**Mobile palletizing cell with a six-axis collaborative arm**

**Who and why**
- Small packing firms stack cartons by hand at the end of a line. They need a cell that can be wheeled to whichever line is busy.
- We build to order, about 50 cells a year. Pallet width and carton change from customer to customer.

**What it handles**
- Cartons up to 550 x 375 x 230 mm and 10 kg, with smooth closed tops.
- Arm payload rating: 12 kg, gripping tool included.
- Pallets 1100 x 1300 x 150 mm, pushed in either way round, stacked six layers high.
- At least five cartons a minute, with two cartons able to wait at the infeed.

**What it must fit**
- The packing line hands cartons over at 613 mm above the floor.
- Tool mounting to ISO 9409-1-50-4-M6.
- Supply: three-phase 380 V, 2 kW at most. There is no compressed air on site.
- Wheeled part, without the arm's overhang: within 1.6 x 1.1 m in plan.
- Whole cell, without pallet and carton: 400 kg at most.
- It stands on a plain factory floor, with no anchors.

**Environment**
- Card dust and occasional splashes: IP54.

**Safety**
- People walk up to it; there is no fence.
- It accepts a two-channel signal from the site's own scanner or light curtain. Without that signal the arm keeps to 250 mm/s.
- Gaps that close on fingers keep 25 mm, to ISO 13854.
- If the supply fails, neither arm nor carton may fall.

**Use**
- One operator starts, stops and resets it at the cell.
- The gripping tool is changed on site with hand tools.

# The design

**How high the shoulder must stand**

Six layers on the pallet end at 150 + 6 x 230 = 1530 mm; the first ends at 380 mm. With two cartons across and three deep, pushed toward the column, the farthest carton centre is 1.09 m from the column axis. The hand hangs 362 mm below the first wrist axis, J4, so J4 works between about 740 and 1900 mm.

I take links of 595 and 572 mm and first try a fixed column. With the shoulder at 1331 mm, the last layer's edge stands 199 mm above it and only 120 mm in front. The upper arm has to rise past 70° to clear that edge, and J4 gets only about 750 mm out. With the shoulder fixed at 1631 mm, J4 must drop 889 mm for the first layer and again gets about 750 mm out. A 300 mm lift gives 1007 mm at the bottom and over 1100 mm at the top, so the column telescopes.

The lift makes 20 mm/s, or 11.5 s for one layer. It therefore moves between layers, and the arm does the work for each carton.

**The hand**

Four 50 mm suction cups hold 66 N each, 264 N in all. At 1.7 m/s² sideways and a friction of 0.5, a carton needs 10 x (9.81 + 1.7/0.5) = 132 N, so the cups hold it twice over. That sets the limit for loaded moves.

Cups straight under the tool axis would stop 895 mm from the column on the bottom layer, with the wrist folded in; with it turned out they would reach the farthest carton only with the arm almost straight. I set them 345 mm to one side on a bar, which brings them to 1240 mm. For near cartons the bar turns back toward the column. The price is torque in the wrist.

**What each axis carries**

The joints come in two sizes. Both have a frameless motor, a 100:1 strain wave gear, a crossed roller bearing and a hollow shaft. At 75% efficiency the large one gives 0.25 x 15 x 100 x 0.75 = 281 N m continuously and 433 N m at peak; the small one gives 63 and 100 N m.

- J2: the payload at the farthest carton takes 12 x 9.81 x 1.09 = 128 N m. With the arm's own weight I estimate 260 N m. At full stretch with the bar outward it is about 385 N m, over the rating and under the peak, so that pose is for passing through.
- J3: 12 x 9.81 x 1.04 = 122 N m from the payload at most, which leaves 159 N m, or 15 kg at that distance, for forearm and wrist. J1 turns about a vertical axis and only accelerates.
- J4: with the bar turned back, a carton hangs 468 mm off its axis, 46 N m; with hand and wrist about 55. Tilting the tool halfway onto its side would ask about 77 N m, so I keep it upright.
- J5: 12 x 9.81 x 0.345 = 41 N m. J6 is vertical.
- Lift: arm, inner column and payload come to some 65 kg, 640 N against 2000 N rated. Its screw is self-locking.

Each connection between arm parts has twelve radial screws, which a straight driver reaches, and two drive pins for the torque. At 433 N m a 6 mm pin sees 433/(2 x 0.064) = 3.4 kN, or 120 MPa in shear.

The coil of an ordinary friction brake has to overcome its clamping spring, some 900 N here. Instead a sprung pin drops between the spokes of a wheel on the motor shaft. The wheel is clamped between bronze washers and slips at about 7.5 N m, in the small joints at 1.4, so the pin is not sheared if it falls in at speed. In a large joint the slip puts 750 N m, or 207 MPa, on the drive pins, whose steel must be checked for it.

**Column and deck**

The inner tube, 99 mm across its milled and chromed faces, runs on eight V rollers at two levels 254 mm apart. Full stretch loads each level with 385/0.254 = 1.5 kN. With the column raised, the tube still reaches 84 mm below the lower rollers' centres. Lowered, 27 mm remain between top plate and steel rim, and the wiper on that rim is soft foam.

Nothing is anchored, so the deck is also the ballast. It is 1350 x 690 x 20 mm steel, 144 kg. About the front levelling pads it resists tipping with 144 x 9.81 x 0.25 = 353 N m, and console and controller add about 215. The arm pulls with 385. A 10 mm deck would leave 392 against 385, which is no margin.

**Infeed**

Fifteen driven rollers at 101.6 mm, sixteen chain pitches, keep five under a carton. There are 1.46 m up to the end stop, room for two cartons. The motor's 5 N m pulls 407 N on a chain that breaks at 3.5 kN. A sheet guard over the chains lies 1.5 mm below the rollers' tops, so cartons pass across it.

**Making fifty a year**

That means 150 housings of each size. Sand casting in A356 suits them: a tee milled from solid would be mostly chips, and die-casting tools want far larger numbers. It asks for 4 to 4.5 mm walls and machined seats. The foot and the bent forearm are cast too. Round parts are turned, most of them from 6061, with bearing seat and pilot in one chucking where they must agree; output flanges are 7075. Console, hood and chain guards are laser-cut and bent DC01, and column and conveyor are sawn tube, the one of steel and the other of aluminium. None of these needs a dedicated press tool. Gears, motors, bearings, rollers, lift cylinder, controller and compressor are bought.

**Cables and air**

One 48 V and CAN cable hangs in a loop from the column, saddled at both ends. Inside the arm the bus runs from board to board through the hollow shafts. The worst place is J5, ±270° over 159 mm of loose wire. The wires are tied on both sides, so the twist stays out of the plugs. The air hose comes in seven lengths with swivels, so that a joint comes off with its own piece.

**Building and servicing it**

Each joint is a cartridge that slides into its housing. The arm is wired and tested on the bench, then hoisted onto the column. Before that, deck, column, controller and console are put together, the console screwed from below while the deck stands on trestles. Three screws open a joint's cap; four screws and one plug free the hand. The conveyor unplugs when the cell is wheeled away, and rolls after it on levelling castors of its own.

**Against the brief**

- Payload 12 kg: not shown within the pallet, where J2's 260 of 281 N m rests on an estimated arm weight, to be worked out from the parts. Missed at full stretch, where J2 exceeds its continuous rating; the controller must bar stopping there.
- Carton 10 kg: met for smooth tops at up to 1.7 m/s². Porous cartons need a larger hand.
- Six layers: met by geometry at 1530 mm, with the lift raised.
- Pallets either way round: met; the guides set from 1110 to 1310 mm apart.
- Five a minute: to be tested. A loaded quarter turn of 1.6 m takes at least 1.9 s of the 12 available. Without the safeguard signal it is missed: at 250 mm/s, there and back alone takes 12.8 s. I ask the buyer: may five a minute depend on that signal?
- Two waiting cartons, 613 mm infeed height, ISO tool face: met.
- Tool change by hand: met.
- Wheeled from line to line: met. The deck rolls with arm and console, and the conveyor on four smaller levelling castors; on plain feet it would have to be carried.
- Plan size: met, 1425 x 992 mm over desk, guides and door knob. The conveyor rolls apart from it and takes 1540 x 600 mm with its castors swung out.
- Mass: to be weighed. The parts add up to about 378 kg, which leaves 22 for the buffer and for what the scales find. The conveyor's tube and the plates welded to it are aluminium and weigh 12 kg; in steel they would weigh 35 and bring the cell to 401.
- Supply: 1200 + 550 + 60 + 90 = 1900 W before motor and supply losses, to be measured. For 2 s the controller may give 48 x 40 = 1920 W; what it can't store must be capped, as even with the compressor held off 1920 + 60 + 90 = 2070 W would remain. The cell carries its own compressor.
- No anchors: statically met, 568 against 385 N m. Emergency stops are to be tested. A brake falling in at speed, 7.5 x 100 = 750 N m, can tip the cell; the buffer below must prevent that when the supply fails. It can't after a broken wire in the arm, so softer springs must let the large brakes slip below 568/100 = 5.7 N m, still above the 3.9 for full stretch, and the cell must also be tested with a brake dropped at full speed.
- IP54: to be tested. Console, arm and controller are sealed, and the compressor is bought to IP54; an open one without a stated rating would be the weak point. Screen, buttons, isolator handle, door lock, sensors, connectors, air valve, ejector and lift cylinder have none yet and must be ordered to IP54.
- Safeguard signal: met, through a two-channel socket at the deck's back edge. The 250 mm/s limit is a setting of the controller, to be tested.
- No fence: not shown. What arm and carton press on a person, also while setting down, must be measured to ISO/TS 15066 and limited.
- Finger gaps: met on the lift, 25 mm at the cable lug, its tightest place. While the tool is upright, J6's housing passes the forearm with about 29 mm. The small housings' branches reach 66 mm from the axis for that; 58 would hold the joint, but leave 21. One degree of tilt at J5 takes 105 x sin 1° = 1.8 mm of the 4 to spare, and the castings may have the rest. Missed on the arm in other poses: tilted further, the rim of J6's cap comes within 123 - 76.5 - 45.8 = 0.7 mm of the forearm and may touch it, and the forearm can fold onto the shoulder. The hand can fold onto the forearm too, and the upper arm can swing down onto the top plate's corners. Safety-rated limits on J2 to J5, to be worked out, must bar these poses.
- Supply failure: met at rest for the arm, whose brakes drop in. A bistable valve and a non-return valve keep the vacuum, but only until the air tank is empty and the cups leak; that time must be measured on cartons, and a reservoir added if it is too short. In mid-swing it is missed: the arm stops harder than 1.7 m/s² and the carton can come off. A buffer, to be sized, must keep controller and drives alive until the arm has stopped at 1.7 m/s².
- Operation by one person: met, with screen, buttons and emergency stop on the console.

**What still drops cartons, tips the cell and pinches fingers**

The model that follows has no buffer yet, its large brakes slip too late, and its limits on J2 to J5 are still too wide to keep fingers safe. All three hold up its release.

design.py (build123d, millimetres) builds the pieces and their assembly, and ends with product, the parts list, where each made piece names the folder of its shop programs. Its other words: bodies: what moves as one, the first standing still; joins: how the copies of a body hold; joints: a tree, each at 0 in the pose drawn; stops: copies that meet at the end of a range; couples: gears, screws, belts and cables; order: each copy with the way it comes from, and how far; show: about six seconds of the product at work; yearly: how many are made in a year; spec: the ratings, loads, sizes and flows of such a product; drives: what moves each axis; tools: tool points with their payload; harnesses: wires and cables with their ends, holds and runs, cut to length. Part 1 of 6:

FILE: design.py
"""Mobile cobot palletizing cell: a six-axis 12 kg arm on a lifting column, with console, air unit, conveyor and pallet."""
import math
from functools import cache
from types import SimpleNamespace

from build123d import *


# ---------------------------------------------------------------- arm
SHOULDER_HEIGHT = 143  # J2 above the foot's underside
UPPER_ARM = 595
FOREARM = 572
FLANGE_REACH = 105  # J5 to the tool face
BASE_ANGLE, UPPER_ARM_RISE, FOREARM_FALL, TOOL_ANGLE = -1, 25, 36, -86.5
JOINT_GAP = 1
RATIO, EFFICIENCY = 100, 0.75  # of the strain wave gears
PRESS = 0.01  # interference on the radius
SLIP = 0.015  # play of a pilot or a bonded seat on the radius
EDGE_BREAK = 0.5

JOINT_SIZES = dict(  # (J1 to J3, J4 to J6); z runs from the housing's output face to the cap, the branch points along x
    tag=("Large", "Small"),
    barrel_r=(74, 47.5), wall=(4.5, 4), top_z=(186, 119), cap_edge=(9, 6),
    seam_z=(156, 97), seam_tilt=(4, 8),
    branch_z=(86, 56), branch_r=(70, 45), branch_x=(95, 66), band_r=(72.5, 46), land=(14, 9),
    land_r=(68, 43.5), socket_r=(60, 36), spigot_bore_r=(50, 29), play=(0.06, 0.05), cord=(2, 1),  # connection under the band
    seat_r=(70, 43), ledge_z=(34, 22), ledge=(13, 9), ledge_r=(58.5, 36), case_bolt_r=(65, 39),  # cartridge seat
    m=(5, 3), radial_screw=(16, 12), case_screw=(35, 25), spline_screw=(30, 16), tie_screw=(60, 40), drive_pin=((6, 16), (4, 12)),  # screws and pins
    cover_z=(3, 2), cover_step_z=(7, 4.5), hub_r=(45, 26), seal_r=(52.5, 31), seal_w=(5, 3.5),  # lip seal
    cross_z=(12, 8), cross=((80, 120, 16), (45, 70, 10)),  # crossed roller bearing
    cup_seat=(4, 2.5), case_r=(57, 35), pilot_r=(44, 27.5),  # the flexspline's seat above the bearing, and the gear case
    clamp_r=(43.4, 26), clamp_t=(5.5, 3.5), heel=(2, 1.2), clamp_bolt_r=(35.5, 19.8), clamp_m=(4, 2.5), clamp_screw=(12, 8),  # clamp ring
    gear=(32, 20), pitch_r=(40.6, 25.4), cup=(38, 28), boss_r=(26.5, 16.5), boss=(6, 4),  # strain wave set
    cup_bolt_r=(20, 12), cup_m=(8, 5), cup_screw=(25, 16), spline_r=(55, 35), spline_w=(14, 7.5), spline_bolt_r=(50, 31),
    clip_r=(18, 11.45), clip=(1.75, 1.2), nose=(5, 3.5), clip_margin=(3, 2.3),  # circlips DIN 471 at both ends of the motor shaft
    front_rim=(9, 5), front_wall=(11, 6.5), ball=((40, 52, 7), (25, 37, 7)), tube_ball=((25, 32, 4), (15, 21, 4)),
    stator_r=(50, 30), stack=(30, 16), winding=(6, 4), air_r=(37.5, 21.5), rotor_r=(31, 16.5),  # frameless motor
    shaft_end_r=(19, 12), tube_wall=(2, 1), shield=(7, 6), shield_m=(3, 2.5), shield_bolt_r=(53.5, 32.5),
    star_r=(30, 18), pillar_r=(48, 30), board_pillar=(20, 15), cap_pillar=(25, 10), board_r=(62, 41),
    board_stud=(6, 5), cap_stud=(6, 6),  # of the pillars; the board pillar's ends inside the end shield, clear of the motor case
    board_slot=(22, 14), board_flat=(50, 32), centre_plug=((0, -41), (0, -30)), branch_plug=((19, 22), (12, 14)),
    bus_pegs=((-6.3, 6.3), (0,)), wrist_plugs=([(-4, 31)], []),  # Mini-Fit Jr 2 x 4 and Micro-Fit 2 x 2
    gear_average=(281, 64), peak=(433, 100), speed=(120, 180),  # N m that the gear bears over a cycle; in speeding up, at 23 and 8 A
    motor_torque=(4.2, 0.85), torque_constant=(0.25, 0.17),  # N m without end, and per A rms: wound to reach full speed on 48 V
    motor_amps=(15, 5), bus_amps=(20, 5),  # what the drive board carries without end
    spring_force=(900, 280), spring_travel=(2.2, 1.7), spring_t=(0.5, 0.4), spring_turns=(6, 4), waves=(4, 3),  # the brake wheel slips at 7.5 and 1.4 N m
    star_t=(3, 2), star_notch=(6, 3), washer_t=(1.5, 1), keyway=((4, 1.5), (3, 0.7)),  # brake wheel and its friction washers
    pin_d=(6, 3), pin_stroke=(5, 3), pin_height=(6, 4.5), guide_l=(10, 0), brake=("Large brake", "Brake"), brake_watts=(3, 2),  # brake pin
    bundle_d=(5.2, 2.7),  # the bus wires through the joint
)
RADIAL_SCREWS, RING_SCREWS, CUP_SCREWS = 12, 12, 8  # the gear's screws are 12.9
DRIVE_PIN_ANGLES = (0, 150)  # uneven, so that each connection goes together one way only
NIP = 0.2  # the crossed roller bearing stands proud of both its seats, so that the screws clamp its rings
PILOT = 2  # depth of the centring steps
BOARD_T = 1.6
GASKET_T, GASKET_GAP, BAND_STRETCH = 2, 1.4, 0.5
CAP_WALL, CAP_GROOVE_IN, CAP_GROOVE_W, CAP_GROOVE_DEPTH = 5, 4, 2, 0.6
CAP_RIM, CAP_LIP, CAP_PLAY = 2.5, 2.5, 0.15  # the cap's lip enters the housing inside this rim
BRAKE_ANGLE, LEAD_ANGLE, MOTOR_NOTCH_ANGLE, READER_ANGLE, PILLAR_ANGLE, SHIELD_ANGLE = 100, 140, 122, 232, 60, 40  # round the end shield
SPOKES, SPOKE_ANGLE, PIN_NOSE, WASHER_PLAY = 6, 18, 1.5, 0.1  # pin brake
PIN_GUIDE_W, PIN_GUIDE_BOLT_Y, PIN_GUIDE_DOWEL_Y, PIN_GUIDE_DOWEL = 36, 13.5, 7, (4, 16)
PIN_FLOAT = 0.3  # up and down in the guide's slot: the solenoid alone sets the pin's height
SPRING_W, SPRING_BITE = 2.7, 0.3  # the wave spring is drawn so far into its washer; free, it is higher by its travel
ENCODER_RING_T = 1.6
UNIT_LENGTH, UNIT_WIDTH, UNIT_EARS, EAR_T = 19, 12, 18, 2  # solenoid and read head
LEAD_HOLE = 9  # for the motor's leads
ANCHOR_ANGLES, ANCHOR_W, ANCHOR_SCREW = (22, 0), 7, 8  # tie anchor for the through wires and union for the hose
UNION_X, UNION_R, UNION_Z = 11.5, 3.2, (-13, 4)  # from its screw
BRACKET_ANGLE, BRACKET_W, BRACKET_T, BRACKET_GAP, BRACKET_PEG = 335, 12, 2.5, 0.7, 3  # ties the bus wires over the wire tube
LINER_T = 0.5  # in the wire tube


def joint_size(column):
    """One column of the table, with the heights at which the parts of the cartridge stack up."""
    s = SimpleNamespace(**{name: pair[column] for name, pair in JOINT_SIZES.items()})
    s.floor_z = -JOINT_GAP - s.land
    s.next_x = s.branch_x + JOINT_GAP
    s.spigot_r = s.socket_r - s.play
    s.tube_r = s.tube_ball[0] / 2
    s.boss_bore_r = s.tube_r + 0.5
    s.way_r = s.tube_r - s.tube_wall
    s.bundle_y = -s.tube_r / 3
    s.recess_z = -s.cover_z - 1
    s.clamp_z = s.cross_z + s.cross[2]
    s.cup_z = s.clamp_z + s.cup_seat
    s.motor_z = s.cup_z + s.cup
    s.spline_z = s.motor_z - s.spline_w
    s.case_z = s.motor_z + s.front_rim
    s.stack_z = s.motor_z + s.front_wall + 1 + s.winding
    s.ball_z = s.stack_z - 2 - s.ball[2]
    s.rear_ball_z = s.stack_z + s.stack + s.winding + 1
    s.shield_z = s.rear_ball_z + PILOT
    s.deck_z = s.shield_z + s.shield
    s.star_z = s.deck_z + s.pin_height - s.star_t / 2
    s.washer_z = s.star_z - s.washer_t
    s.rear_clip_z = s.star_z + s.star_t + s.washer_t + s.clip
    s.ring_top_z = s.rear_clip_z + s.clip_margin
    s.board_z = s.deck_z + s.board_pillar
    s.ceiling_z = s.board_z + BOARD_T + s.cap_pillar
    s.unit_x = s.star_r + 2
    s.lead_r = (s.air_r + s.stator_r) / 2 - 1
    s.lip_r = s.barrel_r - CAP_RIM - CAP_PLAY
    s.rated = min(s.gear_average, math.floor(s.torque_constant * s.motor_amps * RATIO * EFFICIENCY))
    return s


LARGE, SMALL = joint_size(0), joint_size(1)

FOOT_R, FOOT_RIM, FOOT_NECK_R, FOOT_BOLT_R, FOOT_SEAT, FOOT_POCKET = 94, 9, 76, 83, 12, 24
FOOT_BOLTS, FOOT_BOLT_ANGLE = 6, 10
FOOT_BLOCKS, FOOT_BLOCK_W, FOOT_BLOCK_H = (-20, -140, 160), 42, 38
FOOT_DOWEL_R, FOOT_DOWEL_ANGLE, FOOT_ROOM_R = 82, 100, 66
FOOT_COVER_R, FOOT_COVER_T, FOOT_COVER_BOLT_R, FOOT_RECESS = 74.5, 3, 69.5, 5  # shuts the arm from below
SOCKET_ANGLE, SOCKET_Z, SOCKET_L, PLUG_REACH, PLUG_DROP = FOOT_BLOCKS[2], 20, 34, 28, 24
FOOT_H = SHOULDER_HEIGHT - LARGE.branch_z - JOINT_GAP
UPPER_R, COLLAR_R, COLLAR, FLARE = 57, 71, 16, 14
FOREARM_OFFSET, FOREARM_R, FOREARM_END_R, FOREARM_WALL, ELBOW_RUN = 112, 50, 45, 4.5, 150
ELBOW = [  # control sections of the bend: inner and outer outline (along the link, away from J3), half width
    ((COLLAR_R, -LARGE.floor_z), (-COLLAR_R, -LARGE.floor_z), COLLAR_R), ((71, 34), (-80, 90), 78), ((75, 51), (-45, 170), 72), ((98, 62), (70, 162), 51),
    ((ELBOW_RUN, FOREARM_OFFSET - FOREARM_R), (ELBOW_RUN, FOREARM_OFFSET + FOREARM_R), FOREARM_R)]
RECESS_X, RECESS_L, RECESS_W, RECESS_CORNER, RECESS_DEPTH = 300, 140, 22, 7, 2.5
TOOL_RIM_R, TOOL_RIM, TOOL_RECESS_R, TOOL_RECESS, TOOL_BOLT_R, TOOL_FLOOR = 31.5, 5, 15.75, 6, 25, 15  # ISO 9409-1-50-4-M6
TOOL_FACE_Z = SMALL.branch_z - FLANGE_REACH
TOOL_SOCKET_Z, TOOL_SOCKET_ANGLE = -21, 45
TOOL_BOARD_R, TOOL_BOARD_HOLE_R, TOOL_BOARD_BOLT_R, TOOL_BOARD_SPACER, TOOL_BOARD_PLUG = 30, 5, 25.5, 3, (-19, -4)
CLIP_SPACER, CLIP_REACH, CLIP_T = 12, 7, 0.8  # holds the bus wires over the tool board
TOOL_PLUG_REACH, TOOL_PLUG_DROP = 16, 14

# ---------------------------------------------------------------- gripper
POST_R, POST_L, POST_FLANGE = 15, 155, 9
POST_BORE_R, POST_BOLT_R, POST_DOWEL = 6, 10.5, (5, 16)
POST_PILOT, POST_BORE_L, POST_DUCT = 5.8, 122, 4.2  # the air runs down the post
POST_SEAL_R, POST_CORD, POST_SEAL_GAP = 8.5, 2, 1.5  # an O-ring seals it round the flange's air port
BANJO_DROP, BANJO_L, HOSE_Y, WIRES_Y, HAND_CABLE_D = 9, 13, 2, -2, 3.9
BAR_W, BAR_T, BAR_HUB_R, BAR_L = 36, 15, 27, 320
BAR_GROOVE_W, BAR_GROOVE_DEPTH, BAR_SLOT_X = 8, 11, (20, 42)
CUP_OFFSET, CUP_PITCH, CARRIER_T, CARRIER_RIM, CARRIER_RIB = 345, 128, 6, 26, 36
CARRIER_BOLTS_X, CARRIER_BOLT_Y = (-64, -36), 11
STEM_D, STEM_L, STEM_COLLAR_D, STEM_COLLAR, STEM_STUD, STEM_BOSS = 9, 66, 17, 15, 18, 13
NUT_D, NUT_H = 14, 26
CUP_D, CUP_H = 50, 36
FITTING_L = 13
G18, G18_PITCH = 9.73, 0.907  # G1/8
EJECTOR_X, EJECTOR_L, EJECTOR_PORTS_X, EJECTOR_BOLTS_X, EJECTOR_INLET_Y = 5, 70, (14, 26), (22, 58), 6  # a finger's room from the bar's end

# ---------------------------------------------------------------- deck, guides, column
DECK_L, DECK_Y0, DECK_Y1, DECK_T, DECK_Z = 1350, -10, 680, 20, 125
CASTER_X, CASTER_Y, CASTER_PLATE, CASTER_HOLES, CASTER_WHEEL_R, CASTER_TRAIL, CASTER_PAD_X = 625, (62, 600), 90, 70, 31, 38, 22
STOP_X, STOP_L, GUIDE_T, GUIDE_BEND_R, LIP_Z, LIP_TOP, LIP_FLARE = 375, 200, 4, 5, 153, 184, 18
GUIDE_X, GUIDE_Y, GUIDE_KNEE_Z, GUIDE_WALL, GUIDE_LIP, GUIDE_FLARE = 655, -40, (106, 138), 80, 44, 35  # set for a 1300 pallet; the left one is lower
GUIDE_LIP_L, GUIDE_L, GUIDE_ENTRY, GUIDE_ENTRY_ANGLE, GUIDE_SHOULDER = 182, 198, 46, 30, 6
GUIDE_ARM_T, GUIDE_ARM_W, GUIDE_ARM_L, GUIDE_ARM_REACH = 8, 26, 190, 130
GUIDE_BOLTS_X, GUIDE_TRAVEL = (-175, -115), 100  # the arms slide in along their slots, down to the 1100 pallet
COLUMN_Y, COLUMN, COLUMN_WALL = 106, 120, 5
FINGER_GAP, WIPER_T = 27, 12  # on the lift's lower stop, from top plate to steel rim: 25 of ISO 13854 remain with the soft wiper crushed flat
FELT_T, WIPER_BITE = 6, 0.2
SLIDER_TUBE, SLIDER, SLIDER_WALL, SLIDER_L = 100, 99, 5, 700  # as bought, and across its milled faces
TUBE_CORNER = 8
MOUNT_Z, TOP_PLATE, TOP_PLATE_T = 1188, 190, 14.5  # ground from 15 on both faces
COLUMN_TOP = MOUNT_Z - TOP_PLATE_T - FINGER_GAP
BASE_PLATE, BASE_PLATE_T, BASE_BOLTS = 230, 15, (95, 50)
GUSSET_H, GUSSET_FOOT, GUSSET_TIP, GUSSET_T = 215, 50, 12, 10
V_ROLLER_Z, V_ROLLER_X, V_ROLLER_R, V_ROLLER_W, V_AXLE_D = (858, 1112), 89, 28, 22, 12
V_ECCENTRIC = 1  # turning a hub sets its roller against the inner column
CHEEK_T, CHEEK_H, CHEEK_GAP, CHEEK_TOE, CHEEK_BOLTS_Y, CHEEK_BOLT_Z = 4, 56, 28, 3, (10, 24), 18
WINDOW_DEPTH, WINDOW_H, WINDOW_CORNER = 23, 54, 7
LIFT_STROKE, LIFT_SHAFT_Z, LIFT_HEX, LIFT_FLANGE, LIFT_MOTOR_Y = 300, 60, 10, 100, 450
LIFT_GEARBOX_W, LIFT_MOTOR_W, LIFT_SOCKET_FLOOR, LIFT_STUB_L = 62, 76, 15, 50
LIFT_PLUG_HEX, LIFT_PLUG_L = 9.9, 32  # the stub's milled end, which slides into a hexagon socket 10
COUPLING_D, COUPLING_L, COUPLING_BORE_L, SHAFT_GUARD_D, SHAFT_GUARD_WALL, SHAFT_GUARD_SEAT = 25, 34, 11, 32, 1.5, 8
CABLE_LUG = (30, 26, 6)  # under the arm's plug, a finger's room from the nearest V roller

# ---------------------------------------------------------------- console, controller, air unit
CONSOLE_X0, CONSOLE_X1, CONSOLE_Y0, CONSOLE_Y1, CONSOLE_TOP, PANEL_T = 370, 670, 20, 680, 740, 2
DESK_FLAT, DESK_ANGLE, DESK_NOSE_X, DESK_UNDER_Z, PANEL_FLANGE = 48, 19, 720, 585, 28
SCREEN_AT, SCREEN_SIZE, SCREEN_BEZEL = (158, 210), (140, 208), 8  # down the desk, along y
BUTTON_ROWS, BUTTON_Y, BUTTON_PITCH, BUTTON_HOLE = (95, 217), 400, 66, 22.5
BACKPLATE_Y, BACKPLATE_TOP, BACKPLATE_W, BACKPLATE_T, DIN_Z, DIN_L = 520, 565, 236, 3, (225, 360, 510), 230
DOORWAY_X, DOORWAY_Z, DOOR_LAP, DOOR_DEPTH = (415, 644), (175, 595), 19, 12  # in the far side
DOOR_FRAME_W, DOOR_FRAME_T, DOOR_GASKET_T = 8, 6, 6  # the shut door squeezes its gasket to 4
SILL_GASKET_T, SILL_GAP, SILL_W = 3, 2, 10  # between console and deck
HINGE_X, HINGE_Z, HINGE_H, HINGE_R, HINGE_BOLTS_X, LOCK_X, LOCK_REACH = 394, (235, 535), 50, 4, (-14, 28), 619, 32
LOCK_WASHER_T, BOND_WASHER_T, LUG_T = 0.6, 0.7, 0.8  # on the earth points
SHELL_EARTH_AT, DOOR_EARTH_AT, DECK_EARTH_AT = (480, 150), (445, 300), (615, 615)
ISOLATOR_AT, GLAND_AT = (460, 650), (590, 635)  # on the far side: x, z
BOX_X0, BOX_X1, BOX_Y0, BOX_Y1, BOX_Z0, BOX_Z1 = -190, 260, 345, 665, 300, 600
STAND_TUBE, STAND_WALL, STAND_CORNER, SHELF_T, STAND_LUG_T, STAND_LUG_L, STAND_LUG_BOLT, STAND_MIDDLE_X = 25, 2, 3, 3, 5, 35, 20, 60
CONTROLLER, HOOD_FLANGE = (410, 254, 280), 31
VENTS, VENT_SIZE, VENT_PITCH, VENT_Z = (4, 3), (70, 8), (85, 20), 550
ARM_SOCKET_AT, HOOD_TIES = (-80, 460), ((-25, 340), (-160, 430))  # under the controller: x, y; the arm cable's saddles: x, z
TANK_X, TANK_Y0, TANK_L, TANK_R, TANK_Z, TANK_FEET_Y, TANK_FOOT_X = -322, 66, 530, 76, 88, (125, 440), 86
VALVE_AT = (-190, 310)
DECK_WAYS = dict(mains=(470, 555), motor=(545, 555), signals=(470, 400), controller=(-100, 560), data=(140, 560), compressor=(-320, 640), valve=(-95, 310))
DECK_WAY_D, TIE_MOUNT_H, SADDLE_T, SADDLE_SCREW = 44, 5, 3, 13
GROMMET_SQUEEZE, GROMMET_PITCH_R, GROMMETS = 1.4, 12, {  # seal the three ways into the console; for each cable, its angle on that circle and its diameter
    "mains": {"Controller mains": (210, 7.4), "Compressor mains": (30, 6.4)}, "motor": {"Conveyor feed": (270, 7)},
    "signals": {"Pallet sensor": (324, 4.3), "Sensor feed": (252, 4.3), "Air valve": (180, 4.3), "Stop circuit": (108, 5.2), "Controller network": (36, 5.5)}}
PALLET_SENSOR_Y, GUARD_SOCKET_AT, GUARD_SOCKET_Z, SOCKET_BRACKET = 4, (185, 660), 32, (26, 40, 52)
DECK_TIES = {  # saddles under the deck
    "Controller mains": ((330, 575), (30, 605)), "Compressor mains": ((330, 615), (50, 660), (-150, 660)),
    "Conveyor feed": ((400, 490), (190, 480), (-80, 470), (-330, 470), (-600, 500)), "Sensor feed": ((320, 300), (0, 260), (-300, 240), (-600, 210)),
    "Air valve": ((320, 340), (30, 310)), "Stop circuit": ((320, 390),), "Controller network": ((320, 430),), "Pallet sensor": ((330, 230), (150, 120))}

# ---------------------------------------------------------------- conveyor, carton, pallet
CONVEYOR_X0, CONVEYOR_L, CONVEYOR_Y0, CONVEYOR_W, CONVEYOR_TOP = -2062, 1540, 105, 530, 640
RAIL_H, RAIL_W, RAIL_WALL, RAIL_CORNER = 120, 40, 3, 4
CHAIN_PITCH, CHAIN_BUSH, CHAIN_PLATE, CHAIN_INSIDE, CHAIN_W = 6.35, 3.3, 6, 3.2, 8  # ISO 606 04C-1: it breaks at 3.5 kN, the motor pulls 0.41 (0.73 at its peak)
SPROCKET_TEETH, SPROCKET_TIP_R, SPROCKET_T = 12, 13.7, 2.8
SPROCKETS_Y, DRIVE_CHAIN_Y, DRIVEN_ROLLER = (28, 44), 12, 10  # from the near rail
ROLLER_SPAN, DRIVE_SPAN, TAKE_UP = 16, 37, 16  # pitches between centres; the motor's travel in its slots
ROLLERS, ROLLER_PITCH, ROLLER_X0, ROLLER_Z, ROLLER_R, AXLE_D = 15, ROLLER_SPAN * CHAIN_PITCH, -2003, 593, 20, 12
ROLLER_HEAD_R, ROLLER_HEAD_L = 14, 61  # the end with the sprockets runs under the guard
MOTOR_SHAFT_R, MOTOR_FLAT, SPROCKET_HUB_R, SPROCKET_HUB = 6, 5, 13, (6, 18)
LEGS_X, LEG_W, LEG_Z, LEG_PLATE_T = (-1782, -752), 60, 82, 12
FISH_H, FISH_T, FISH_W = 80, 5, 50
LEG_STEM_L = 25  # M12, of the castors under the legs
END_STOP_X, END_STOP = -580, 40
DRIVE_X0, DRIVE_X1, DRIVE_Z, DRIVE_FLANGE = -1080, -824, 308, 24
DRIVE_AXIS = 65  # motor shaft above the box's floor
SENSOR_X, SENSOR_L = ROLLER_X0 + (ROLLERS - 1.5) * ROLLER_PITCH, 22  # it looks up between the last two rollers
GUARD_L, GUARD_W, GUARD_T, GUARD_Z, GUARD_GAP = 1520, 60, 1.5, 610, 3  # over the chains and below the rollers' tops
GUARD_SLOT = 2  # between the centres of a slot's ends
TRAY_Z, TRAY_H, TRAY_BOLT_Z, TRAY_BOLT_GAPS = 562, 21, 576, (0, 4, 8, 12)  # shuts the guard from below
LID_GAP = 9  # from the drive box's lid to each rail
RIVET_NUT_HOLE, RIVET_NUT_HEAD, RIVET_NUT_L, RIVET_NUT_THREAD = 9, 10, 12, 6.5  # M6, as set
CARTON, CARTON_AT = (550, 375, 230), (-975, 402)
PALLET, PALLET_CORNER, FORK_H, FORK_FRONT, FORK_SIDE = (1100, 1300, 150), 30, 90, (245, 250), (350, 390)  # openings: middle, width


# ================================================================ drawing aids
PITCH = {2.5: 0.45, 3: 0.5, 4: 0.7, 5: 0.8, 6: 1, 8: 1.25, 10: 1.5, 12: 1.75}
CLEARANCE = {2.5: 2.9, 3: 3.4, 4: 4.5, 5: 5.5, 6: 6.6, 8: 9, 10: 11, 12: 13.5}
CAP_HEAD = {2.5: (4.5, 2), 3: (5.5, 2.5), 4: (7, 3), 5: (8.5, 4), 6: (10, 5), 8: (13, 6), 10: (16, 8), 12: (18, 10)}  # ISO 4762: head, key
SUNK_HEAD = 2.24  # ISO 10642, times the thread
ON = (Align.CENTER, Align.CENTER, Align.MIN)
UNDER = (Align.CENTER, Align.CENTER, Align.MAX)
FLIP = Rot(180, 0, 0)
X, Y, Z = Vector(1, 0, 0), Vector(0, 1, 0), Vector(0, 0, 1)


def sin(degrees):
    return math.sin(math.radians(degrees))


def cos(degrees):
    return math.cos(math.radians(degrees))


def tan(degrees):
    return math.tan(math.radians(degrees))


def figure(points):
    """A flat face through (x, y) corners; a third number rounds the corner, or chamfers it if it is negative."""
    corners = []
    for before, here, after in zip(points[-1:] + points[:-1], points, points[1:] + points[:1]):
        p, size = Vector(here[:2]), here[2] if len(here) > 2 else 0
        a, b = (Vector(before[:2]) - p).normalized(), (Vector(after[:2]) - p).normalized()
        half = a.get_angle(b) / 2
        back = size / tan(half) if size > 0 else -size
        crown = p + (a + b).normalized() * (size / sin(half) - size) if size > 0 else None
        corners.append((p + a * back, crown, p + b * back))
    edges = []
    for (start, crown, end), following in zip(corners, corners[1:] + corners[:1]):
        if (end - start).length > 1e-6:
            edges.append(Edge.make_line(start, end) if crown is None else Edge.make_three_point_arc(start, crown, end))
        if (following[0] - end).length > 1e-6:
            edges.append(Edge.make_line(end, following[0]))
    face = Face(Wire(edges))
    return face if face.normal_at().Z > 0 else -face


def section(profile):
    """Half a turned piece, from its (radius, z) corners, ready to revolve about z."""
    return Plane.XZ * figure(profile)


def ring_profile(inner, outer, z0, z1, edge=0):
    return [(inner, z0, -edge if inner else 0), (outer, z0, -edge), (outer, z1, -edge), (inner, z1, -edge if inner else 0)]


def folded(line, t, radius=None):
    """The edge view of a bent sheet: line runs along one of its faces, and the metal lies to the left of it."""
    radius, points = radius or t, [Vector(p) for p in line]
    normals = [Z.cross((b - a).normalized()) for a, b in zip(points, points[1:])]
    near, far = [], []
    for p, a, b in zip(points, normals[:1] + normals, normals + normals[-1:]):
        turn, q = a.cross(b).Z, p + (a + b) * (t / (1 + a.dot(b)))
        radii = (0, 0) if abs(turn) < 1e-9 else (radius + t, radius) if turn > 0 else (radius, radius + t)
        near.append((p.X, p.Y, radii[0]))
        far.append((q.X, q.Y, radii[1]))
    return figure(near + far[::-1])


def facing(point, out, x=None):
    """A place on a face, its z pointing out of the metal."""
    return Location(Plane(origin=point, z_dir=out, x_dir=x))


def circle_of(radius, count, z, start=0, down=False):
    return [Rot(0, 0, start + 360 * k / count) * Pos(radius, 0, z) * (FLIP if down else Pos()) for k in range(count)]


def spokes_of(radius, count, z, start=0):
    return [Rot(0, 0, start + 360 * k / count) * Pos(radius, 0, z) * Rot(0, 90, 0) for k in range(count)]


def grid_of(xs, ys, z, down=False):
    return [Pos(x, y, z) * (FLIP if down else Pos()) for x in xs for y in ys]


def both(size):
    return (-size, size)


def within(frame, places):
    return [frame * place for place in places]


def raised(places, height):
    return [place * Pos(0, 0, height) for place in places]


def plain(places, d, depth, sink=0, flat=False, ream=False, through=True):
    """A set of like holes. sink: diameter of a 90 degree countersink; flat: a counterbore."""
    return SimpleNamespace(places=places, d=d, depth=depth, sink=sink, flat=flat, ream=ream, through=through and not flat, pitch=0)


def clear(places, m, depth, sunk=False):
    return plain(places, CLEARANCE[m], depth, sink=SUNK_HEAD * m * sunk)


def tapped(places, m, depth, through=False, pitch=None):
    holes = plain(places, m, depth, through=through)
    holes.pitch = pitch or PITCH[m]
    return holes


def drill(*sets):
    """Cuts sets of holes into the part that is being built."""
    for h in sets:
        with Locations(*h.places):
            Cylinder(h.d / 2, h.depth, align=UNDER, mode=Mode.SUBTRACT)
            if h.pitch and not h.through:
                Cylinder((h.d - h.pitch) / 2, h.depth + 2 * h.pitch, align=UNDER, mode=Mode.SUBTRACT)
            if h.sink:
                with Locations((0, 0, 0.3)):
                    Cone(h.d / 4, h.sink / 2 + 0.3, h.sink / 2 + 0.3 - h.d / 4, align=UNDER, mode=Mode.SUBTRACT)


def xyz(vector):
    return [round(v, 4) for v in vector]


def point(frame, x=0, y=0, z=0):
    return xyz((frame * Pos(x, y, z)).position)


def way(frame, x=0, y=0, z=1):
    return [round(v, 6) for v in ((frame * Pos(x, y, z)).position - frame.position).normalized()]


def threads(*sets, male=False):
    return [{"male": male, "d": h.d, "pitch": h.pitch, "from": point(p), "to": point(p, z=-h.depth)} for h in sets for p in h.places]


# ================================================================ standard parts
def make_screw(standard, m, length):
    head, key = CAP_HEAD[m]
    shank = [(0, -length), (m / 2, -length, -m / 10)]
    profile, top = {
        "ISO4762": (shank + [(m / 2, 0), (head / 2, 0), (head / 2, m, -m / 10), (0, m)], m),
        "ISO7380": (shank + [(m / 2, 0), (0.95 * m, 0), (0.95 * m, 0.55 * m, 0.45 * m), (0, 0.55 * m)], 0.55 * m),
        "ISO10642": (shank + [(m / 2, -(SUNK_HEAD - 1) * m / 2), (SUNK_HEAD * m / 2, 0), (0, 0)], 0),
    }[standard]
    with BuildPart() as screw:
        revolve(section(profile), Axis.Z)
        with BuildSketch(Plane.XY.offset(top)):
            RegularPolygon((key if standard == "ISO4762" else 0.8 * key) / 2, 6, major_radius=False)
        extrude(amount=-0.4 * m, mode=Mode.SUBTRACT)
    return screw.part


def make_ring(bore, outside, width, edge=0):
    with BuildPart() as ring:
        revolve(section(ring_profile(bore / 2, outside / 2, 0, width, edge)), Axis.Z)
    return ring.part


def make_bearing_ring(size, outer):
    bore, outside, width = size
    pitch, vee, side = (bore + outside) / 4, (outside - bore) / 16, 1 if outer else -1
    seat, lip, race = (outside if outer else bore) / 2, pitch + side * vee, pitch + side * 0.02
    with BuildPart() as ring:
        revolve(section([(seat, 0, -0.3), (seat, width, -0.3), (lip, width), (race, width - vee), (race, width / 2 + vee),
                         (race + vee, width / 2), (race, width / 2 - vee), (race, vee), (lip, 0)]), Axis.Z)
    return ring.part


def make_clinch_nut():
    with BuildPart() as nut:
        revolve(section([(2.5, -0.9), (3.2, -0.9), (3.2, 0), (4.35, 0), (4.35, 2), (2.5, 2)]), Axis.Z)
    return nut.part


def make_rivet_nut():
    body, head, neck = RIVET_NUT_HOLE / 2, RIVET_NUT_HEAD / 2, RIVET_NUT_THREAD - RIVET_NUT_L
    with BuildPart() as nut:
        revolve(section([(3, -RIVET_NUT_L), (body, -RIVET_NUT_L, -0.4), (body, body - head), (head, 0), (3.6, 0), (3.6, neck), (3, neck)]), Axis.Z)
    return nut.part


def make_pillar(length, stud):
    with BuildPart() as pillar:
        with BuildSketch():
            RegularPolygon(2.75, 6, major_radius=False)
        extrude(amount=length)
        Cylinder(1.5, stud, align=UNDER)
        drill(tapped([Pos(0, 0, length)], 3, 7))
    return pillar.part


def make_lead_bush():
    r, wall = LEAD_HOLE / 2 - 2 * SLIP, 0.7
    with BuildPart() as bush:
        revolve(section([(r - wall, -8), (r, -8, -wall / 2), (r, 0), (r + wall, 0), (r + wall, wall), (r - wall, wall, wall)]), Axis.Z)
    return bush.part


def make_deck_bush():
    """Its four fingers catch under the deck."""
    r, barb = DECK_WAY_D / 2 - 0.1, -DECK_T - 0.1
    with BuildPart() as bush:
        revolve(section([(r - 1.5, barb - 3), (r - 0.5, barb - 3), (r + 0.9, barb), (r, barb), (r, 0), (r + 2, 0), (r + 2, 2), (r - 1.5, 2, 2)]), Axis.Z)
        with BuildSketch(Plane.XY.offset(-2)):
            with PolarLocations(r, 4, 45):
                Rectangle(6, 2)
        extrude(amount=barb - 3, mode=Mode.SUBTRACT)
    return bush.part


def grommet_holes(name, z):
    return {cable: plain(circle_of(GROMMET_PITCH_R, 1, z, angle), d, DECK_T) for cable, (angle, d) in GROMMETS[name].items()}


def make_grommet(name):
    """Slit to each of its holes, so that it goes round cables with plugs; the deck's hole squeezes it shut."""
    r = DECK_WAY_D / 2 + GROMMET_SQUEEZE
    with BuildPart() as grommet:
        revolve(section([(0, -DECK_T / 2), (r, -DECK_T / 2, -2 * GROMMET_SQUEEZE), (r, 0), (r + 2, 0), (r + 2, 2, 1), (0, 2)]), Axis.Z)
        drill(*grommet_holes(name, 2).values())
    return grommet.part


def make_tie_mount():
    with BuildPart() as mount:
        Box(19, 19, 1.5, align=ON)
        Box(10, 6, TIE_MOUNT_H, align=ON)
        with Locations((0, 0, 1.5)):
            Box(5.5, 6, 2, align=ON, mode=Mode.SUBTRACT)
    return mount.part


def make_cable_saddle():
    with BuildPart() as saddle:
        with BuildSketch():
            with Locations((0, SADDLE_SCREW / 2)):
                RectangleRounded(14, SADDLE_SCREW + 12, 3)
        extrude(amount=SADDLE_T)
        Box(12, 8, TIE_MOUNT_H, align=ON)
        with Locations((0, 0, 1.5)):
            Box(5.5, 12, 2, align=ON, mode=Mode.SUBTRACT)
        drill(clear([Pos(0, SADDLE_SCREW, SADDLE_T)], 5, SADDLE_T))
    return saddle.part


def saddle_bolts(saddles, z=0):
    return [saddle * Pos(0, SADDLE_SCREW, z) for saddle in saddles]


def make_set_screw():
    with BuildPart() as screw:
        revolve(section(ring_profile(0, 2.5, -8, 0, 0.5)), Axis.Z)
        with BuildSketch():
            RegularPolygon(1.25, 6, major_radius=False)
        extrude(amount=-3, mode=Mode.SUBTRACT)
    return screw.part


# ================================================================ joint module
def branch_frame(s):
    """Where the next part's output face lies on a housing's branch."""
    return Pos(s.next_x, 0, s.branch_z) * Rot(0, 90, 0)


def seam_frame(s):
    return Pos(0, 0, s.seam_z) * Rot(0, -s.seam_tilt, 0)


def radial_places(s, radius):
    return spokes_of(radius, RADIAL_SCREWS, -JOINT_GAP - s.land / 2, 180 / RADIAL_SCREWS)


def socket_holes(s, frame=Pos()):
    return clear(within(frame, radial_places(s, s.land_r)), s.m, s.land_r - s.socket_r + 0.5, sunk=True)


def spigot_holes(s, frame=Pos()):
    return tapped(within(frame, radial_places(s, s.socket_r)), s.m, s.socket_r - s.spigot_bore_r + 0.5, through=True)


def pin_places(s, radius, frame=Pos()):
    return [frame * spokes_of(radius, 1, -JOINT_GAP - s.land / 2, angle)[0] for angle in DRIVE_PIN_ANGLES]


def pin_holes(s, frame=Pos()):
    """In a spigot, for the pins that clock it and take its torque."""
    return plain(pin_places(s, s.socket_r, frame), s.drive_pin[0], s.socket_r - s.spigot_bore_r + 0.5, ream=True)


def pin_slot_depth(s):
    return (s.land + s.drive_pin[0] + 1) / 2


def slot_socket(s, frame=Pos()):
    """Cuts the slots for the drive pins, with their lead-in, into the part that is being built."""
    half, mouth = s.drive_pin[0] / 2, -JOINT_GAP
    flank = [(mouth, half + 0.3), (mouth - 0.3, half), (mouth - pin_slot_depth(s), half)]
    slot = Plane.YZ.offset(s.socket_r - 1) * figure([(y, z) for z, y in flank] + [(-y, z) for z, y in flank[::-1]])
    for angle in DRIVE_PIN_ANGLES:
        place = frame * Rot(0, 0, angle)
        extrude(place * slot, s.land_r - s.socket_r + 2, dir=way(place, 1, 0, 0), mode=Mode.SUBTRACT)


def nose_chamfer(s):
    return 1.4 * s.cord


def spigot_nose(s):
    """The end of a spigot; its chamfer leads it in and takes the O-ring."""
    return [(s.spigot_bore_r, s.floor_z), (s.spigot_r, s.floor_z, -nose_chamfer(s))]


def case_bolts(s, z):
    return circle_of(s.case_bolt_r, RING_SCREWS, z, 180 / RING_SCREWS, down=True)


def spline_bolts(s, z):
    return circle_of(s.spline_bolt_r, RING_SCREWS, z, SHIELD_ANGLE + 180 / RING_SCREWS)


def cup_bolts(s, z):
    return circle_of(s.cup_bolt_r, CUP_SCREWS, z)


def clamp_bolts(s, z):
    return circle_of(s.clamp_bolt_r, RING_SCREWS, z, 90 / RING_SCREWS)


def shield_bolts(s, z, down=False):
    return circle_of(s.shield_bolt_r, 3, z, SHIELD_ANGLE, down)


def pillar_places(s, z):
    return circle_of(s.pillar_r, 3, z, PILLAR_ANGLE)


def unit_frame(s, angle):
    return Rot(0, 0, angle) * Pos(s.unit_x, 0, s.deck_z)


def ear_places(z):
    return grid_of([5], both(UNIT_EARS / 2), z)


def anchor_places(s):
    return [Rot(0, 0, angle) * Pos(s.case_r - ANCHOR_SCREW, 0, s.deck_z) for angle in ANCHOR_ANGLES]


def bracket_frame(s):
    """On the end shield's face, in line with the bus wires."""
    return Pos(0, s.bundle_y, s.deck_z) * Rot(0, 0, BRACKET_ANGLE)


def bracket_bolts(s, z):
    return grid_of([s.unit_x + 6], both(BRACKET_W / 4), z)


def bracket_tie_z(s):
    return s.ring_top_z - s.deck_z + BRACKET_GAP + BRACKET_T + BRACKET_PEG / 2


def housing_skin(s, z0, z1, reach):
    """The tee as it is cast."""
    with BuildPart() as tee:
        with Locations((0, 0, z0)):
            Cylinder(s.barrel_r, z1 - z0, align=ON, rotation=(0, 0, 180))
        with BuildSketch(Plane.YZ):
            with Locations(Pos(0, s.branch_z) * Rot(0, 0, -90)):
                Circle(s.branch_r)
        extrude(amount=reach)
        fillet(tee.edges().filter_by(GeomType.BSPLINE), 3)
    return tee.part


def housing_room(s, stock=0, past=0):
    """The hollow of the tee; with stock, what the core leaves of it, running past the three mouths."""
    inner, back, floor = s.barrel_r - s.wall, s.ledge_z + s.ledge, s.branch_x - s.land
    sill = back + inner - s.ledge_r
    with BuildPart() as room:
        revolve(Plane((0, 0, s.branch_z), x_dir=-Z, z_dir=X) * section([
            (0, 0), (s.branch_r - s.wall, 0), (s.branch_r - s.wall, floor - s.wall - 4), (s.spigot_bore_r + 1, floor - s.wall),
            (s.spigot_bore_r + 1, floor + stock), (s.socket_r - stock, floor + stock, stock), (s.socket_r - stock, s.branch_x + past),
            (0, s.branch_x + past)]), Axis((0, 0, s.branch_z), X))
        Cylinder(s.barrel_r, sill + 1, align=ON, rotation=(0, 0, 180), mode=Mode.SUBTRACT)
        revolve(Rot(0, 0, 180) * section([
            (0, -past), (s.seat_r - stock, -past), (s.seat_r - stock, s.ledge_z - stock, stock), (s.ledge_r - stock, s.ledge_z - stock),
            (s.ledge_r - stock, back - stock), (inner, sill), (inner, s.seam_z + 10 + past), (0, s.seam_z + 10 + past)]), Axis.Z)
    return room.part


def housing_holes(s):
    return [tapped(case_bolts(s, s.ledge_z), s.m, s.cover_step_z + s.case_screw - s.ledge_z + 1.5), socket_holes(s, branch_frame(s))]


def make_housing(s):
    with BuildPart() as housing:
        add(housing_skin(s, 0, s.top_z, s.branch_x))
        split(bisect_by=Plane(seam_frame(s)), keep=Keep.BOTTOM)
        add(housing_room(s), mode=Mode.SUBTRACT)
        with BuildSketch(Plane(branch_frame(s)).offset(s.floor_z)):  # land for the band
            Circle(s.barrel_r)
            Circle(s.land_r, mode=Mode.SUBTRACT)
        extrude(amount=s.land, mode=Mode.SUBTRACT)
        for mouth, radius in ((FLIP, s.seat_r), (branch_frame(s) * Pos(0, 0, -JOINT_GAP), s.socket_r)):  # lead-ins
            with Locations(mouth):
                Cone(radius - 0.5, radius + 0.5, 1, align=UNDER, mode=Mode.SUBTRACT)
        with Locations(seam_frame(s)):  # seat for the cap's lip
            Cylinder(s.lip_r + CAP_PLAY, 2 * CAP_LIP + 1, mode=Mode.SUBTRACT)
        slot_socket(s, branch_frame(s))
        drill(*housing_holes(s))
    return housing.part


def cap_profile(s):
    skirt, inner = math.floor(s.seam_z - CAP_LIP - s.barrel_r * tan(s.seam_tilt)), s.barrel_r - CAP_WALL
    return [(0, s.ceiling_z), (inner, s.ceiling_z, s.cap_edge - 3), (inner, skirt), (s.barrel_r, skirt), (s.barrel_r, s.top_z, s.cap_edge), (0, s.top_z)]


def cap_groove_r(s):
    return s.barrel_r - s.cap_edge - CAP_GROOVE_IN


def cap_holes(s):
    return [clear(pillar_places(s, s.top_z), 3, s.top_z - s.ceiling_z, sunk=True)]


def make_cap(s):
    with BuildPart() as cap:
        revolve(section(cap_profile(s)), Axis.Z)
        split(bisect_by=Plane(seam_frame(s)).offset(-CAP_LIP), keep=Keep.TOP)
        with BuildSketch(Plane(seam_frame(s)).offset(GASKET_GAP)):  # the lip carries the gasket, and passes knocks on to the housing
            Circle(s.barrel_r + 2)
            Circle(s.lip_r, mode=Mode.SUBTRACT)
        extrude(amount=-GASKET_GAP - CAP_LIP - 1, mode=Mode.SUBTRACT)
        with BuildSketch(Plane.XY.offset(s.top_z)):
            Circle(cap_groove_r(s) + CAP_GROOVE_W / 2)
            Circle(cap_groove_r(s) - CAP_GROOVE_W / 2, mode=Mode.SUBTRACT)
        extrude(amount=-CAP_GROOVE_DEPTH, mode=Mode.SUBTRACT)
        drill(*cap_holes(s))
    return cap.part


def make_cap_gasket(s):
    with BuildPart() as gasket:
        with BuildSketch():
            Circle(s.barrel_r - 0.2)
            Circle(s.lip_r, mode=Mode.SUBTRACT)
        extrude(amount=GASKET_T)
    return gasket.part


def make_band(s):
    with BuildPart() as band:
        with BuildSketch(Plane.XY.offset(s.floor_z)):
            Circle(s.band_r)
            Circle(s.land_r - BAND_STRETCH, mode=Mode.SUBTRACT)
        extrude(amount=s.land)
    return band.part


def make_o_ring(outer_r, cord):
    with BuildPart() as ring:
        Torus(outer_r - cord / 2, cord / 2)
    return ring.part


def output_flange_profile(s):
    """The flexspline is screwed straight onto its solid end."""
    journal, heel_r = s.cross[0] / 2 + PRESS, s.boss_r + s.heel
    return [*spigot_nose(s), (s.spigot_r, s.cover_z - 1, -0.3), (s.hub_r, s.cover_z - 1), (s.hub_r, s.cross_z, -0.4), (journal, s.cross_z),
            (journal, s.clamp_z - NIP, -0.5), (heel_r, s.clamp_z - NIP), (heel_r, s.clamp_z), (s.boss_r, s.clamp_z), (s.boss_r, s.cup_z, -0.3),
            (s.boss_bore_r, s.cup_z, -0.3), (s.boss_bore_r, s.cross_z), (s.way_r, s.cross_z), (s.way_r, s.recess_z, 4), (s.spigot_bore_r, s.recess_z)]


def output_flange_holes(s):
    return [tapped(cup_bolts(s, s.cup_z), s.cup_m, s.cup_screw - s.boss + 2), tapped(clamp_bolts(s, s.clamp_z - NIP), s.clamp_m, s.clamp_screw - s.clamp_t + 1),
            spigot_holes(s), pin_holes(s)]


def make_output_flange(s):
    with BuildPart() as flange:
        revolve(section(output_flange_profile(s)), Axis.Z)
        drill(*output_flange_holes(s))
    return flange.part


def wire_tube_profile(s):
    bore, pilot, top = s.way_r, s.boss_bore_r - SLIP, s.cup_z + s.boss - 1
    return [(bore, s.cross_z), (pilot, s.cross_z, -0.3), (pilot, top), (s.tube_r, top + 1), (s.tube_r, s.ring_top_z, -0.3), (bore, s.ring_top_z, -0.3)]


def make_wire_tube(s):  # centres the flexspline, keeps the wires off the motor shaft and carries the output encoder's ring
    with BuildPart() as tube:
        revolve(section(wire_tube_profile(s)), Axis.Z)
    return tube.part


def make_tube_liner(s):  # wires and hose slide on it
    return make_ring(2 * (s.way_r - LINER_T), 2 * (s.way_r - 2 * SLIP), s.ring_top_z - s.cross_z)


def seal_z(s):
    return s.cross_z - 0.5 - s.seal_w


def seal_cover_profile(s):
    return [(s.hub_r + 0.5, s.cover_z), (s.socket_r, s.cover_z, -0.3), (s.socket_r, s.cover_step_z), (s.seat_r - s.play, s.cover_step_z, -0.3),
            (s.seat_r - s.play, s.cross_z, -0.5), (s.seal_r, s.cross_z, -0.4), (s.seal_r, seal_z(s)), (s.hub_r + 0.5, seal_z(s))]


def seal_cover_holes(s):
    return [clear(case_bolts(s, s.cover_step_z), s.m, s.cross_z - s.cover_step_z)]


def make_seal_cover(s):  # clamps the crossed roller bearing's outer ring
    with BuildPart() as cover:
        revolve(section(seal_cover_profile(s)), Axis.Z)
        drill(*seal_cover_holes(s))
    return cover.part


def make_lip_seal(s):
    with BuildPart() as seal:
        revolve(section([(s.hub_r + 0.8, 0), (s.seal_r, 0), (s.seal_r, s.seal_w), (s.seal_r - 1.5, s.seal_w), (s.seal_r - 1.5, 1.2), (s.hub_r + 2, 1.2),
                         (s.hub_r + 1.5, s.seal_w), (s.hub_r + 0.5, s.seal_w), (s.hub_r, s.seal_w - 0.8), (s.hub_r, s.seal_w - 1.3)]), Axis.Z)
    return seal.part


def clamp_ring_profile(s):
    return ring_profile(s.boss_r + 0.1, s.clamp_r, s.clamp_z, s.clamp_z + s.clamp_t, 0.3)


def clamp_ring_holes(s):
    return [clear(clamp_bolts(s, s.clamp_z + s.clamp_t), s.clamp_m, s.clamp_t, sunk=True)]


def make_clamp_ring(s):  # clamps the bearing's inner ring by screws of its own, and carries none of the gear's torque
    with BuildPart() as ring:
        revolve(section(clamp_ring_profile(s)), Axis.Z)
        drill(*clamp_ring_holes(s))
    return ring.part


def gear_case_profile(s):
    seat, relief = s.cross[1] / 2, s.seal_r
    return [(seat, s.cross_z + NIP, -0.5), (s.seat_r - s.play, s.cross_z + NIP, -0.3), (s.seat_r - s.play, s.ledge_z, -0.6), (s.case_r, s.ledge_z), (s.case_r, s.spline_z, -0.3),
            (s.pilot_r, s.spline_z, -0.3), (s.pilot_r, s.cup_z + 1), (relief, s.cup_z + 1), (relief, s.clamp_z), (seat, s.clamp_z)]


def spline_head_z(s):
    return s.case_z - s.m - 0.2


def gear_case_holes(s):
    return [tapped(spline_bolts(s, s.spline_z), s.m, s.spline_z - spline_head_z(s) + s.spline_screw + 1.5),
            clear(case_bolts(s, s.cross_z + NIP), s.m, s.ledge_z - s.cross_z - NIP)]

def make_gear_case(s):
    with BuildPart() as case:
        revolve(section(gear_case_profile(s)), Axis.Z)
        drill(*gear_case_holes(s))
    return case.part


def make_circular_spline(s):
    bore, pilot = s.pitch_r + 0.1, s.pilot_r - SLIP
    with BuildPart() as spline:
        revolve(section([(bore, s.spline_z - PILOT), (pilot, s.spline_z - PILOT, -0.3), (pilot, s.spline_z), (s.spline_r, s.spline_z), (s.spline_r, s.motor_z),
                         (pilot, s.motor_z), (pilot, s.motor_z + PILOT, -0.3), (bore, s.motor_z + PILOT)]), Axis.Z)
        drill(clear(spline_bolts(s, s.motor_z), s.m, s.spline_w))
    return spline.part


def make_flexspline(s):
    bore, skin = s.boss_bore_r, s.cup_z + s.boss / 2
    with BuildPart() as cup:
        revolve(section([(bore, s.cup_z), (s.boss_r, s.cup_z), (s.boss_r, skin), (s.pitch_r, skin, 2), (s.pitch_r, s.motor_z), (s.pitch_r - 0.8, s.motor_z),
                         (s.pitch_r - 0.8, skin + 0.8, 1.2), (s.boss_r, skin + 0.8), (s.boss_r, s.cup_z + s.boss), (bore, s.cup_z + s.boss)]), Axis.Z)
        drill(clear(cup_bolts(s, s.cup_z + s.boss), s.cup_m, s.boss))
    return cup.part


def make_wave_generator(s):
    with BuildPart() as cam:
        revolve(section(ring_profile(s.shaft_end_r, s.pitch_r - 0.9, s.spline_z, s.motor_z, 0.5)), Axis.Z)
    return cam.part


def front_shield_profile(s):
    seat, wall_z, recess_z = s.ball[1] / 2, s.motor_z + s.front_wall, s.motor_z + PILOT + 0.3
    return [(s.pilot_r, s.motor_z, -0.3), (s.case_r, s.motor_z, -0.3), (s.case_r, s.case_z), (s.stator_r, s.case_z), (s.stator_r, wall_z, -0.3), (seat + 2.5, wall_z),
            (seat + 2.5, s.ball_z + s.ball[2]), (seat, s.ball_z + s.ball[2], -0.4), (seat, recess_z), (s.pilot_r, recess_z)]


def front_shield_holes(s):
    wall_z = s.motor_z + s.front_wall
    return [plain(spline_bolts(s, wall_z), CAP_HEAD[s.m][0] + 0.5, wall_z - spline_head_z(s), flat=True), clear(spline_bolts(s, wall_z), s.m, s.front_wall),
            tapped(shield_bolts(s, s.case_z), s.shield_m, s.front_rim, through=True)]


def make_front_shield(s):  # clamps the circular spline; the front rotor bearing floats in its plain bore
    with BuildPart() as shield:
        revolve(section(front_shield_profile(s)), Axis.Z)
        drill(*front_shield_holes(s))
    return shield.part


def motor_case_profile(s):
    bore, shoulder, pilot_z = s.stator_r + SLIP, s.stator_r - 1.5, s.motor_z + s.front_wall + 0.5
    return [(bore, s.case_z, -0.3), (s.case_r, s.case_z, -0.3), (s.case_r, s.shield_z, -0.3), (bore, s.shield_z, -0.3),
            (bore, s.stack_z), (shoulder, s.stack_z), (shoulder, pilot_z), (bore, pilot_z)]


def motor_case_holes(s):
    """For the tie screws, drilled from both ends."""
    half = (s.shield_z - s.case_z) / 2
    return [clear(shield_bolts(s, s.shield_z) + shield_bolts(s, s.case_z, down=True), s.shield_m, half)]


def make_motor_case(s):
    with BuildPart() as case:
        revolve(section(motor_case_profile(s)), Axis.Z)
        drill(*motor_case_holes(s))
    return case.part


def make_stator(s):
    with BuildPart() as stator:
        revolve(section(ring_profile(s.air_r, s.stator_r, s.stack_z, s.stack_z + s.stack, 0.4)), Axis.Z)
        revolve(section(ring_profile(s.air_r + 0.5, s.stator_r - 2.5, s.stack_z - s.winding, s.stack_z + s.stack + s.winding, 1)), Axis.Z)
    return stator.part


def make_rotor(s):
    with BuildPart() as rotor:
        revolve(section(ring_profile(s.rotor_r, s.air_r - 0.6, s.stack_z, s.stack_z + s.stack, 0.4)), Axis.Z)
    return rotor.part


def ground_seats(s):
    """Radius, start and end of the cam's seat and of the two bearing journals."""
    journal = s.ball[0] / 2 + PRESS / 2
    return [(s.shaft_end_r + 2 * PRESS, s.spline_z - s.nose, s.motor_z), (journal, s.motor_z, s.ball_z + s.ball[2]), (journal, s.rear_ball_z, s.washer_z - 1)]


def clip_grooves(s):
    return [(z - s.clip - 0.1, z) for z in (s.spline_z, s.rear_clip_z)]


def motor_shaft_profile(s, stock=0):
    """With stock, as it is turned before grinding."""
    cam, front, rear = ([(r + stock, z0), (r + stock, z1)] for r, z0, z1 in ground_seats(s))
    bore, tail, seat, nest = s.tube_r + 1, s.shaft_end_r - SLIP, s.rotor_r - SLIP, s.tube_ball[1] / 2
    shoulder, back = s.ball[0] / 2 + 2, s.stack_z + s.stack
    return [(bore, s.spline_z - s.nose), (*cam[0], -0.5 - stock), cam[1], *front, (shoulder, s.ball_z + s.ball[2]), (shoulder, s.stack_z - 1.2),
            (s.rotor_r + 2, s.stack_z - 1.2), (s.rotor_r + 2, s.stack_z), (seat, s.stack_z), (seat, back, -0.5), (shoulder, back), (shoulder, s.rear_ball_z),
            *rear, (tail, s.washer_z - 1), (tail, s.ring_top_z, -0.3), (nest, s.ring_top_z, -0.3), (nest, s.star_z), (nest - 1, s.star_z),
            (nest - 1, s.star_z - 1), (bore, s.star_z - 1)]


def keyway_plan(s):
    """For the friction washers' tabs; x runs along the shaft, and out of its end."""
    with BuildSketch() as plan:
        SlotCenterPoint((s.ring_top_z, 0), (s.washer_z - 0.5, 0), s.keyway[0])
    return plan.sketch


def make_motor_shaft(s):
    with BuildPart() as shaft:
        revolve(section(motor_shaft_profile(s)), Axis.Z)
        for z0, z1 in clip_grooves(s):
            revolve(section(ring_profile(s.clip_r, s.rotor_r, z0, z1)), Axis.Z, mode=Mode.SUBTRACT)
        for side in (Y, -Y):
            extrude(facing(side * (s.shaft_end_r - s.keyway[1]), side, Z) * keyway_plan(s), s.shaft_end_r, mode=Mode.SUBTRACT)
    return shaft.part


def make_circlip(s):
    with BuildPart() as clip:
        with BuildSketch():
            with Locations((-0.6, 0)):
                Circle(s.clip_r + 2 * s.clip)
            Circle(s.clip_r, mode=Mode.SUBTRACT)
            Rectangle(2 * s.clip_r, 2, align=(Align.MIN, Align.CENTER), mode=Mode.SUBTRACT)
        extrude(amount=-s.clip)
    return clip.part


def end_shield_profile(s):
    seat, back = s.ball[1] / 2 + SLIP, s.rear_ball_z + s.ball[2]
    return [(seat, s.rear_ball_z, -0.4), (s.stator_r, s.rear_ball_z, -0.3), (s.stator_r, s.shield_z), (s.case_r, s.shield_z), (s.case_r, s.deck_z, -0.3),
            (seat - 2, s.deck_z), (seat - 2, back), (seat, back)]


def end_shield_holes(s):
    ears = [place for unit in (unit_frame(s, BRAKE_ANGLE) * Pos(s.guide_l, 0), unit_frame(s, READER_ANGLE)) for place in within(unit, ear_places(0))]
    thick = s.shield + PILOT
    holes = [clear(shield_bolts(s, s.deck_z), s.shield_m, s.shield), tapped(pillar_places(s, s.deck_z), 3, thick, through=True),
             tapped(ears + anchor_places(s) + within(bracket_frame(s), bracket_bolts(s, 0)), 2.5, thick, through=True),
             plain(circle_of(s.lead_r, 1, s.deck_z, LEAD_ANGLE), LEAD_HOLE, thick)]
    if s.guide_l:
        bolts, dowels = (within(unit_frame(s, BRAKE_ANGLE), pin_guide_places(s, y, 0)) for y in (PIN_GUIDE_BOLT_Y, PIN_GUIDE_DOWEL_Y))
        holes += [tapped(bolts, 4, thick, through=True), plain(dowels, PIN_GUIDE_DOWEL[0], thick, ream=True)]
    return holes


def make_end_shield(s):  # the rear rotor bearing is bonded in, and locates the shaft
    with BuildPart() as shield:
        revolve(section(end_shield_profile(s)), Axis.Z)
        drill(*end_shield_holes(s))
    return shield.part


def spring_room(s):
    return s.washer_z - s.rear_ball_z - s.ball[2]


def make_wave_spring(s):  # stands on the rear bearing's inner ring and squeezes the brake wheel between its friction washers
    waves, fall = s.waves * s.spring_turns, (s.spring_t + 0.04) / s.waves  # the turns nest in each other
    rise = spring_room(s) + SPRING_BITE - s.spring_t - fall * (waves - 0.5)
    with BuildPart() as spring:
        for wave in (k / 8 for k in range(-2, 8 * waves - 1)):
            with BuildSketch(Plane.XZ.rotated((0, 0, 360 * wave / s.waves))):
                with Locations((s.ball[0] / 2 + 0.3, rise * (cos(360 * wave) - 1) / 2 - fall * wave)):
                    Rectangle(SPRING_W, s.spring_t, align=(Align.MIN, Align.MAX))
        loft()
    return spring.part


def make_brake_wheel(s):  # the spokes' radial flanks meet the side of the pin
    reach = s.star_r + 1
    with BuildPart() as wheel:
        with BuildSketch() as star:
            with PolarLocations(0, SPOKES, 180 / SPOKES):
                Polygon((0, 0), *[(reach, y) for y in both(reach * tan(SPOKE_ANGLE / 2))], align=None)
            Circle(s.star_r - s.star_notch)
            Circle(s.star_r, mode=Mode.INTERSECT)
            fillet([v for v in star.vertices() if math.hypot(v.X, v.Y) < s.star_r - 1 and abs(v.Y) > 1], 0.5)
            Circle(s.shaft_end_r + SLIP, mode=Mode.SUBTRACT)
        extrude(amount=s.star_t)
    return wheel.part


def make_friction_washer(s):  # its two tabs turn it with the shaft, so that nothing slides on the spring or the circlip
    width, depth = s.keyway
    with BuildPart() as washer:
        with BuildSketch():
            Circle(s.star_r - s.star_notch)
            Circle(s.shaft_end_r + WASHER_PLAY, mode=Mode.SUBTRACT)
            with PolarLocations(s.shaft_end_r - depth + WASHER_PLAY, 2, 90):
                Rectangle(depth + 1, width - 2 * WASHER_PLAY, align=(Align.MIN, Align.CENTER))
        extrude(amount=s.washer_t)
    return washer.part


def eared_block(height):
    with BuildPart() as block:
        Box(UNIT_LENGTH, UNIT_WIDTH, height, align=(Align.MIN, Align.CENTER, Align.MIN))
        with BuildSketch():
            with Locations((ear_places(0)[0].position.X, 0)):
                SlotCenterToCenter(UNIT_EARS, 6, rotation=90)
        extrude(amount=EAR_T)
        drill(clear(ear_places(EAR_T), 2.5, EAR_T))
    return block.part


def pin_axis(s):
    return Axis((0, 0, s.pin_height), X)


def pin_section(s, play=0):
    """The brake pin with its armature; with play, the room in which it runs."""
    r, tip, head = s.pin_d / 2 - SLIP + play, -PIN_NOSE - s.guide_l, 8 - (s.pin_stroke if play else 0)
    return Plane((0, 0, s.pin_height), z_dir=X) * section([(0, tip), (r, tip), (r, head), (r + 1, head), (r + 1, 16), (0, 16)])


def make_brake_solenoid(s):
    with BuildPart() as solenoid:
        add(eared_block(2 * s.pin_height))
        revolve(pin_section(s, 0.03), pin_axis(s), mode=Mode.SUBTRACT)
    return solenoid.part


def make_brake_pin(s):
    with BuildPart() as pin:
        revolve(pin_section(s), pin_axis(s))
    return pin.part


def pin_guide_places(s, y, z):
    return grid_of([s.guide_l / 2 - PIN_NOSE], both(y), z)


def pin_guide_holes(s):
    height = 2 * s.pin_height
    return [clear(pin_guide_places(s, PIN_GUIDE_BOLT_Y, height), 4, height), plain(pin_guide_places(s, PIN_GUIDE_DOWEL_Y, height), PIN_GUIDE_DOWEL[0], height, ream=True)]
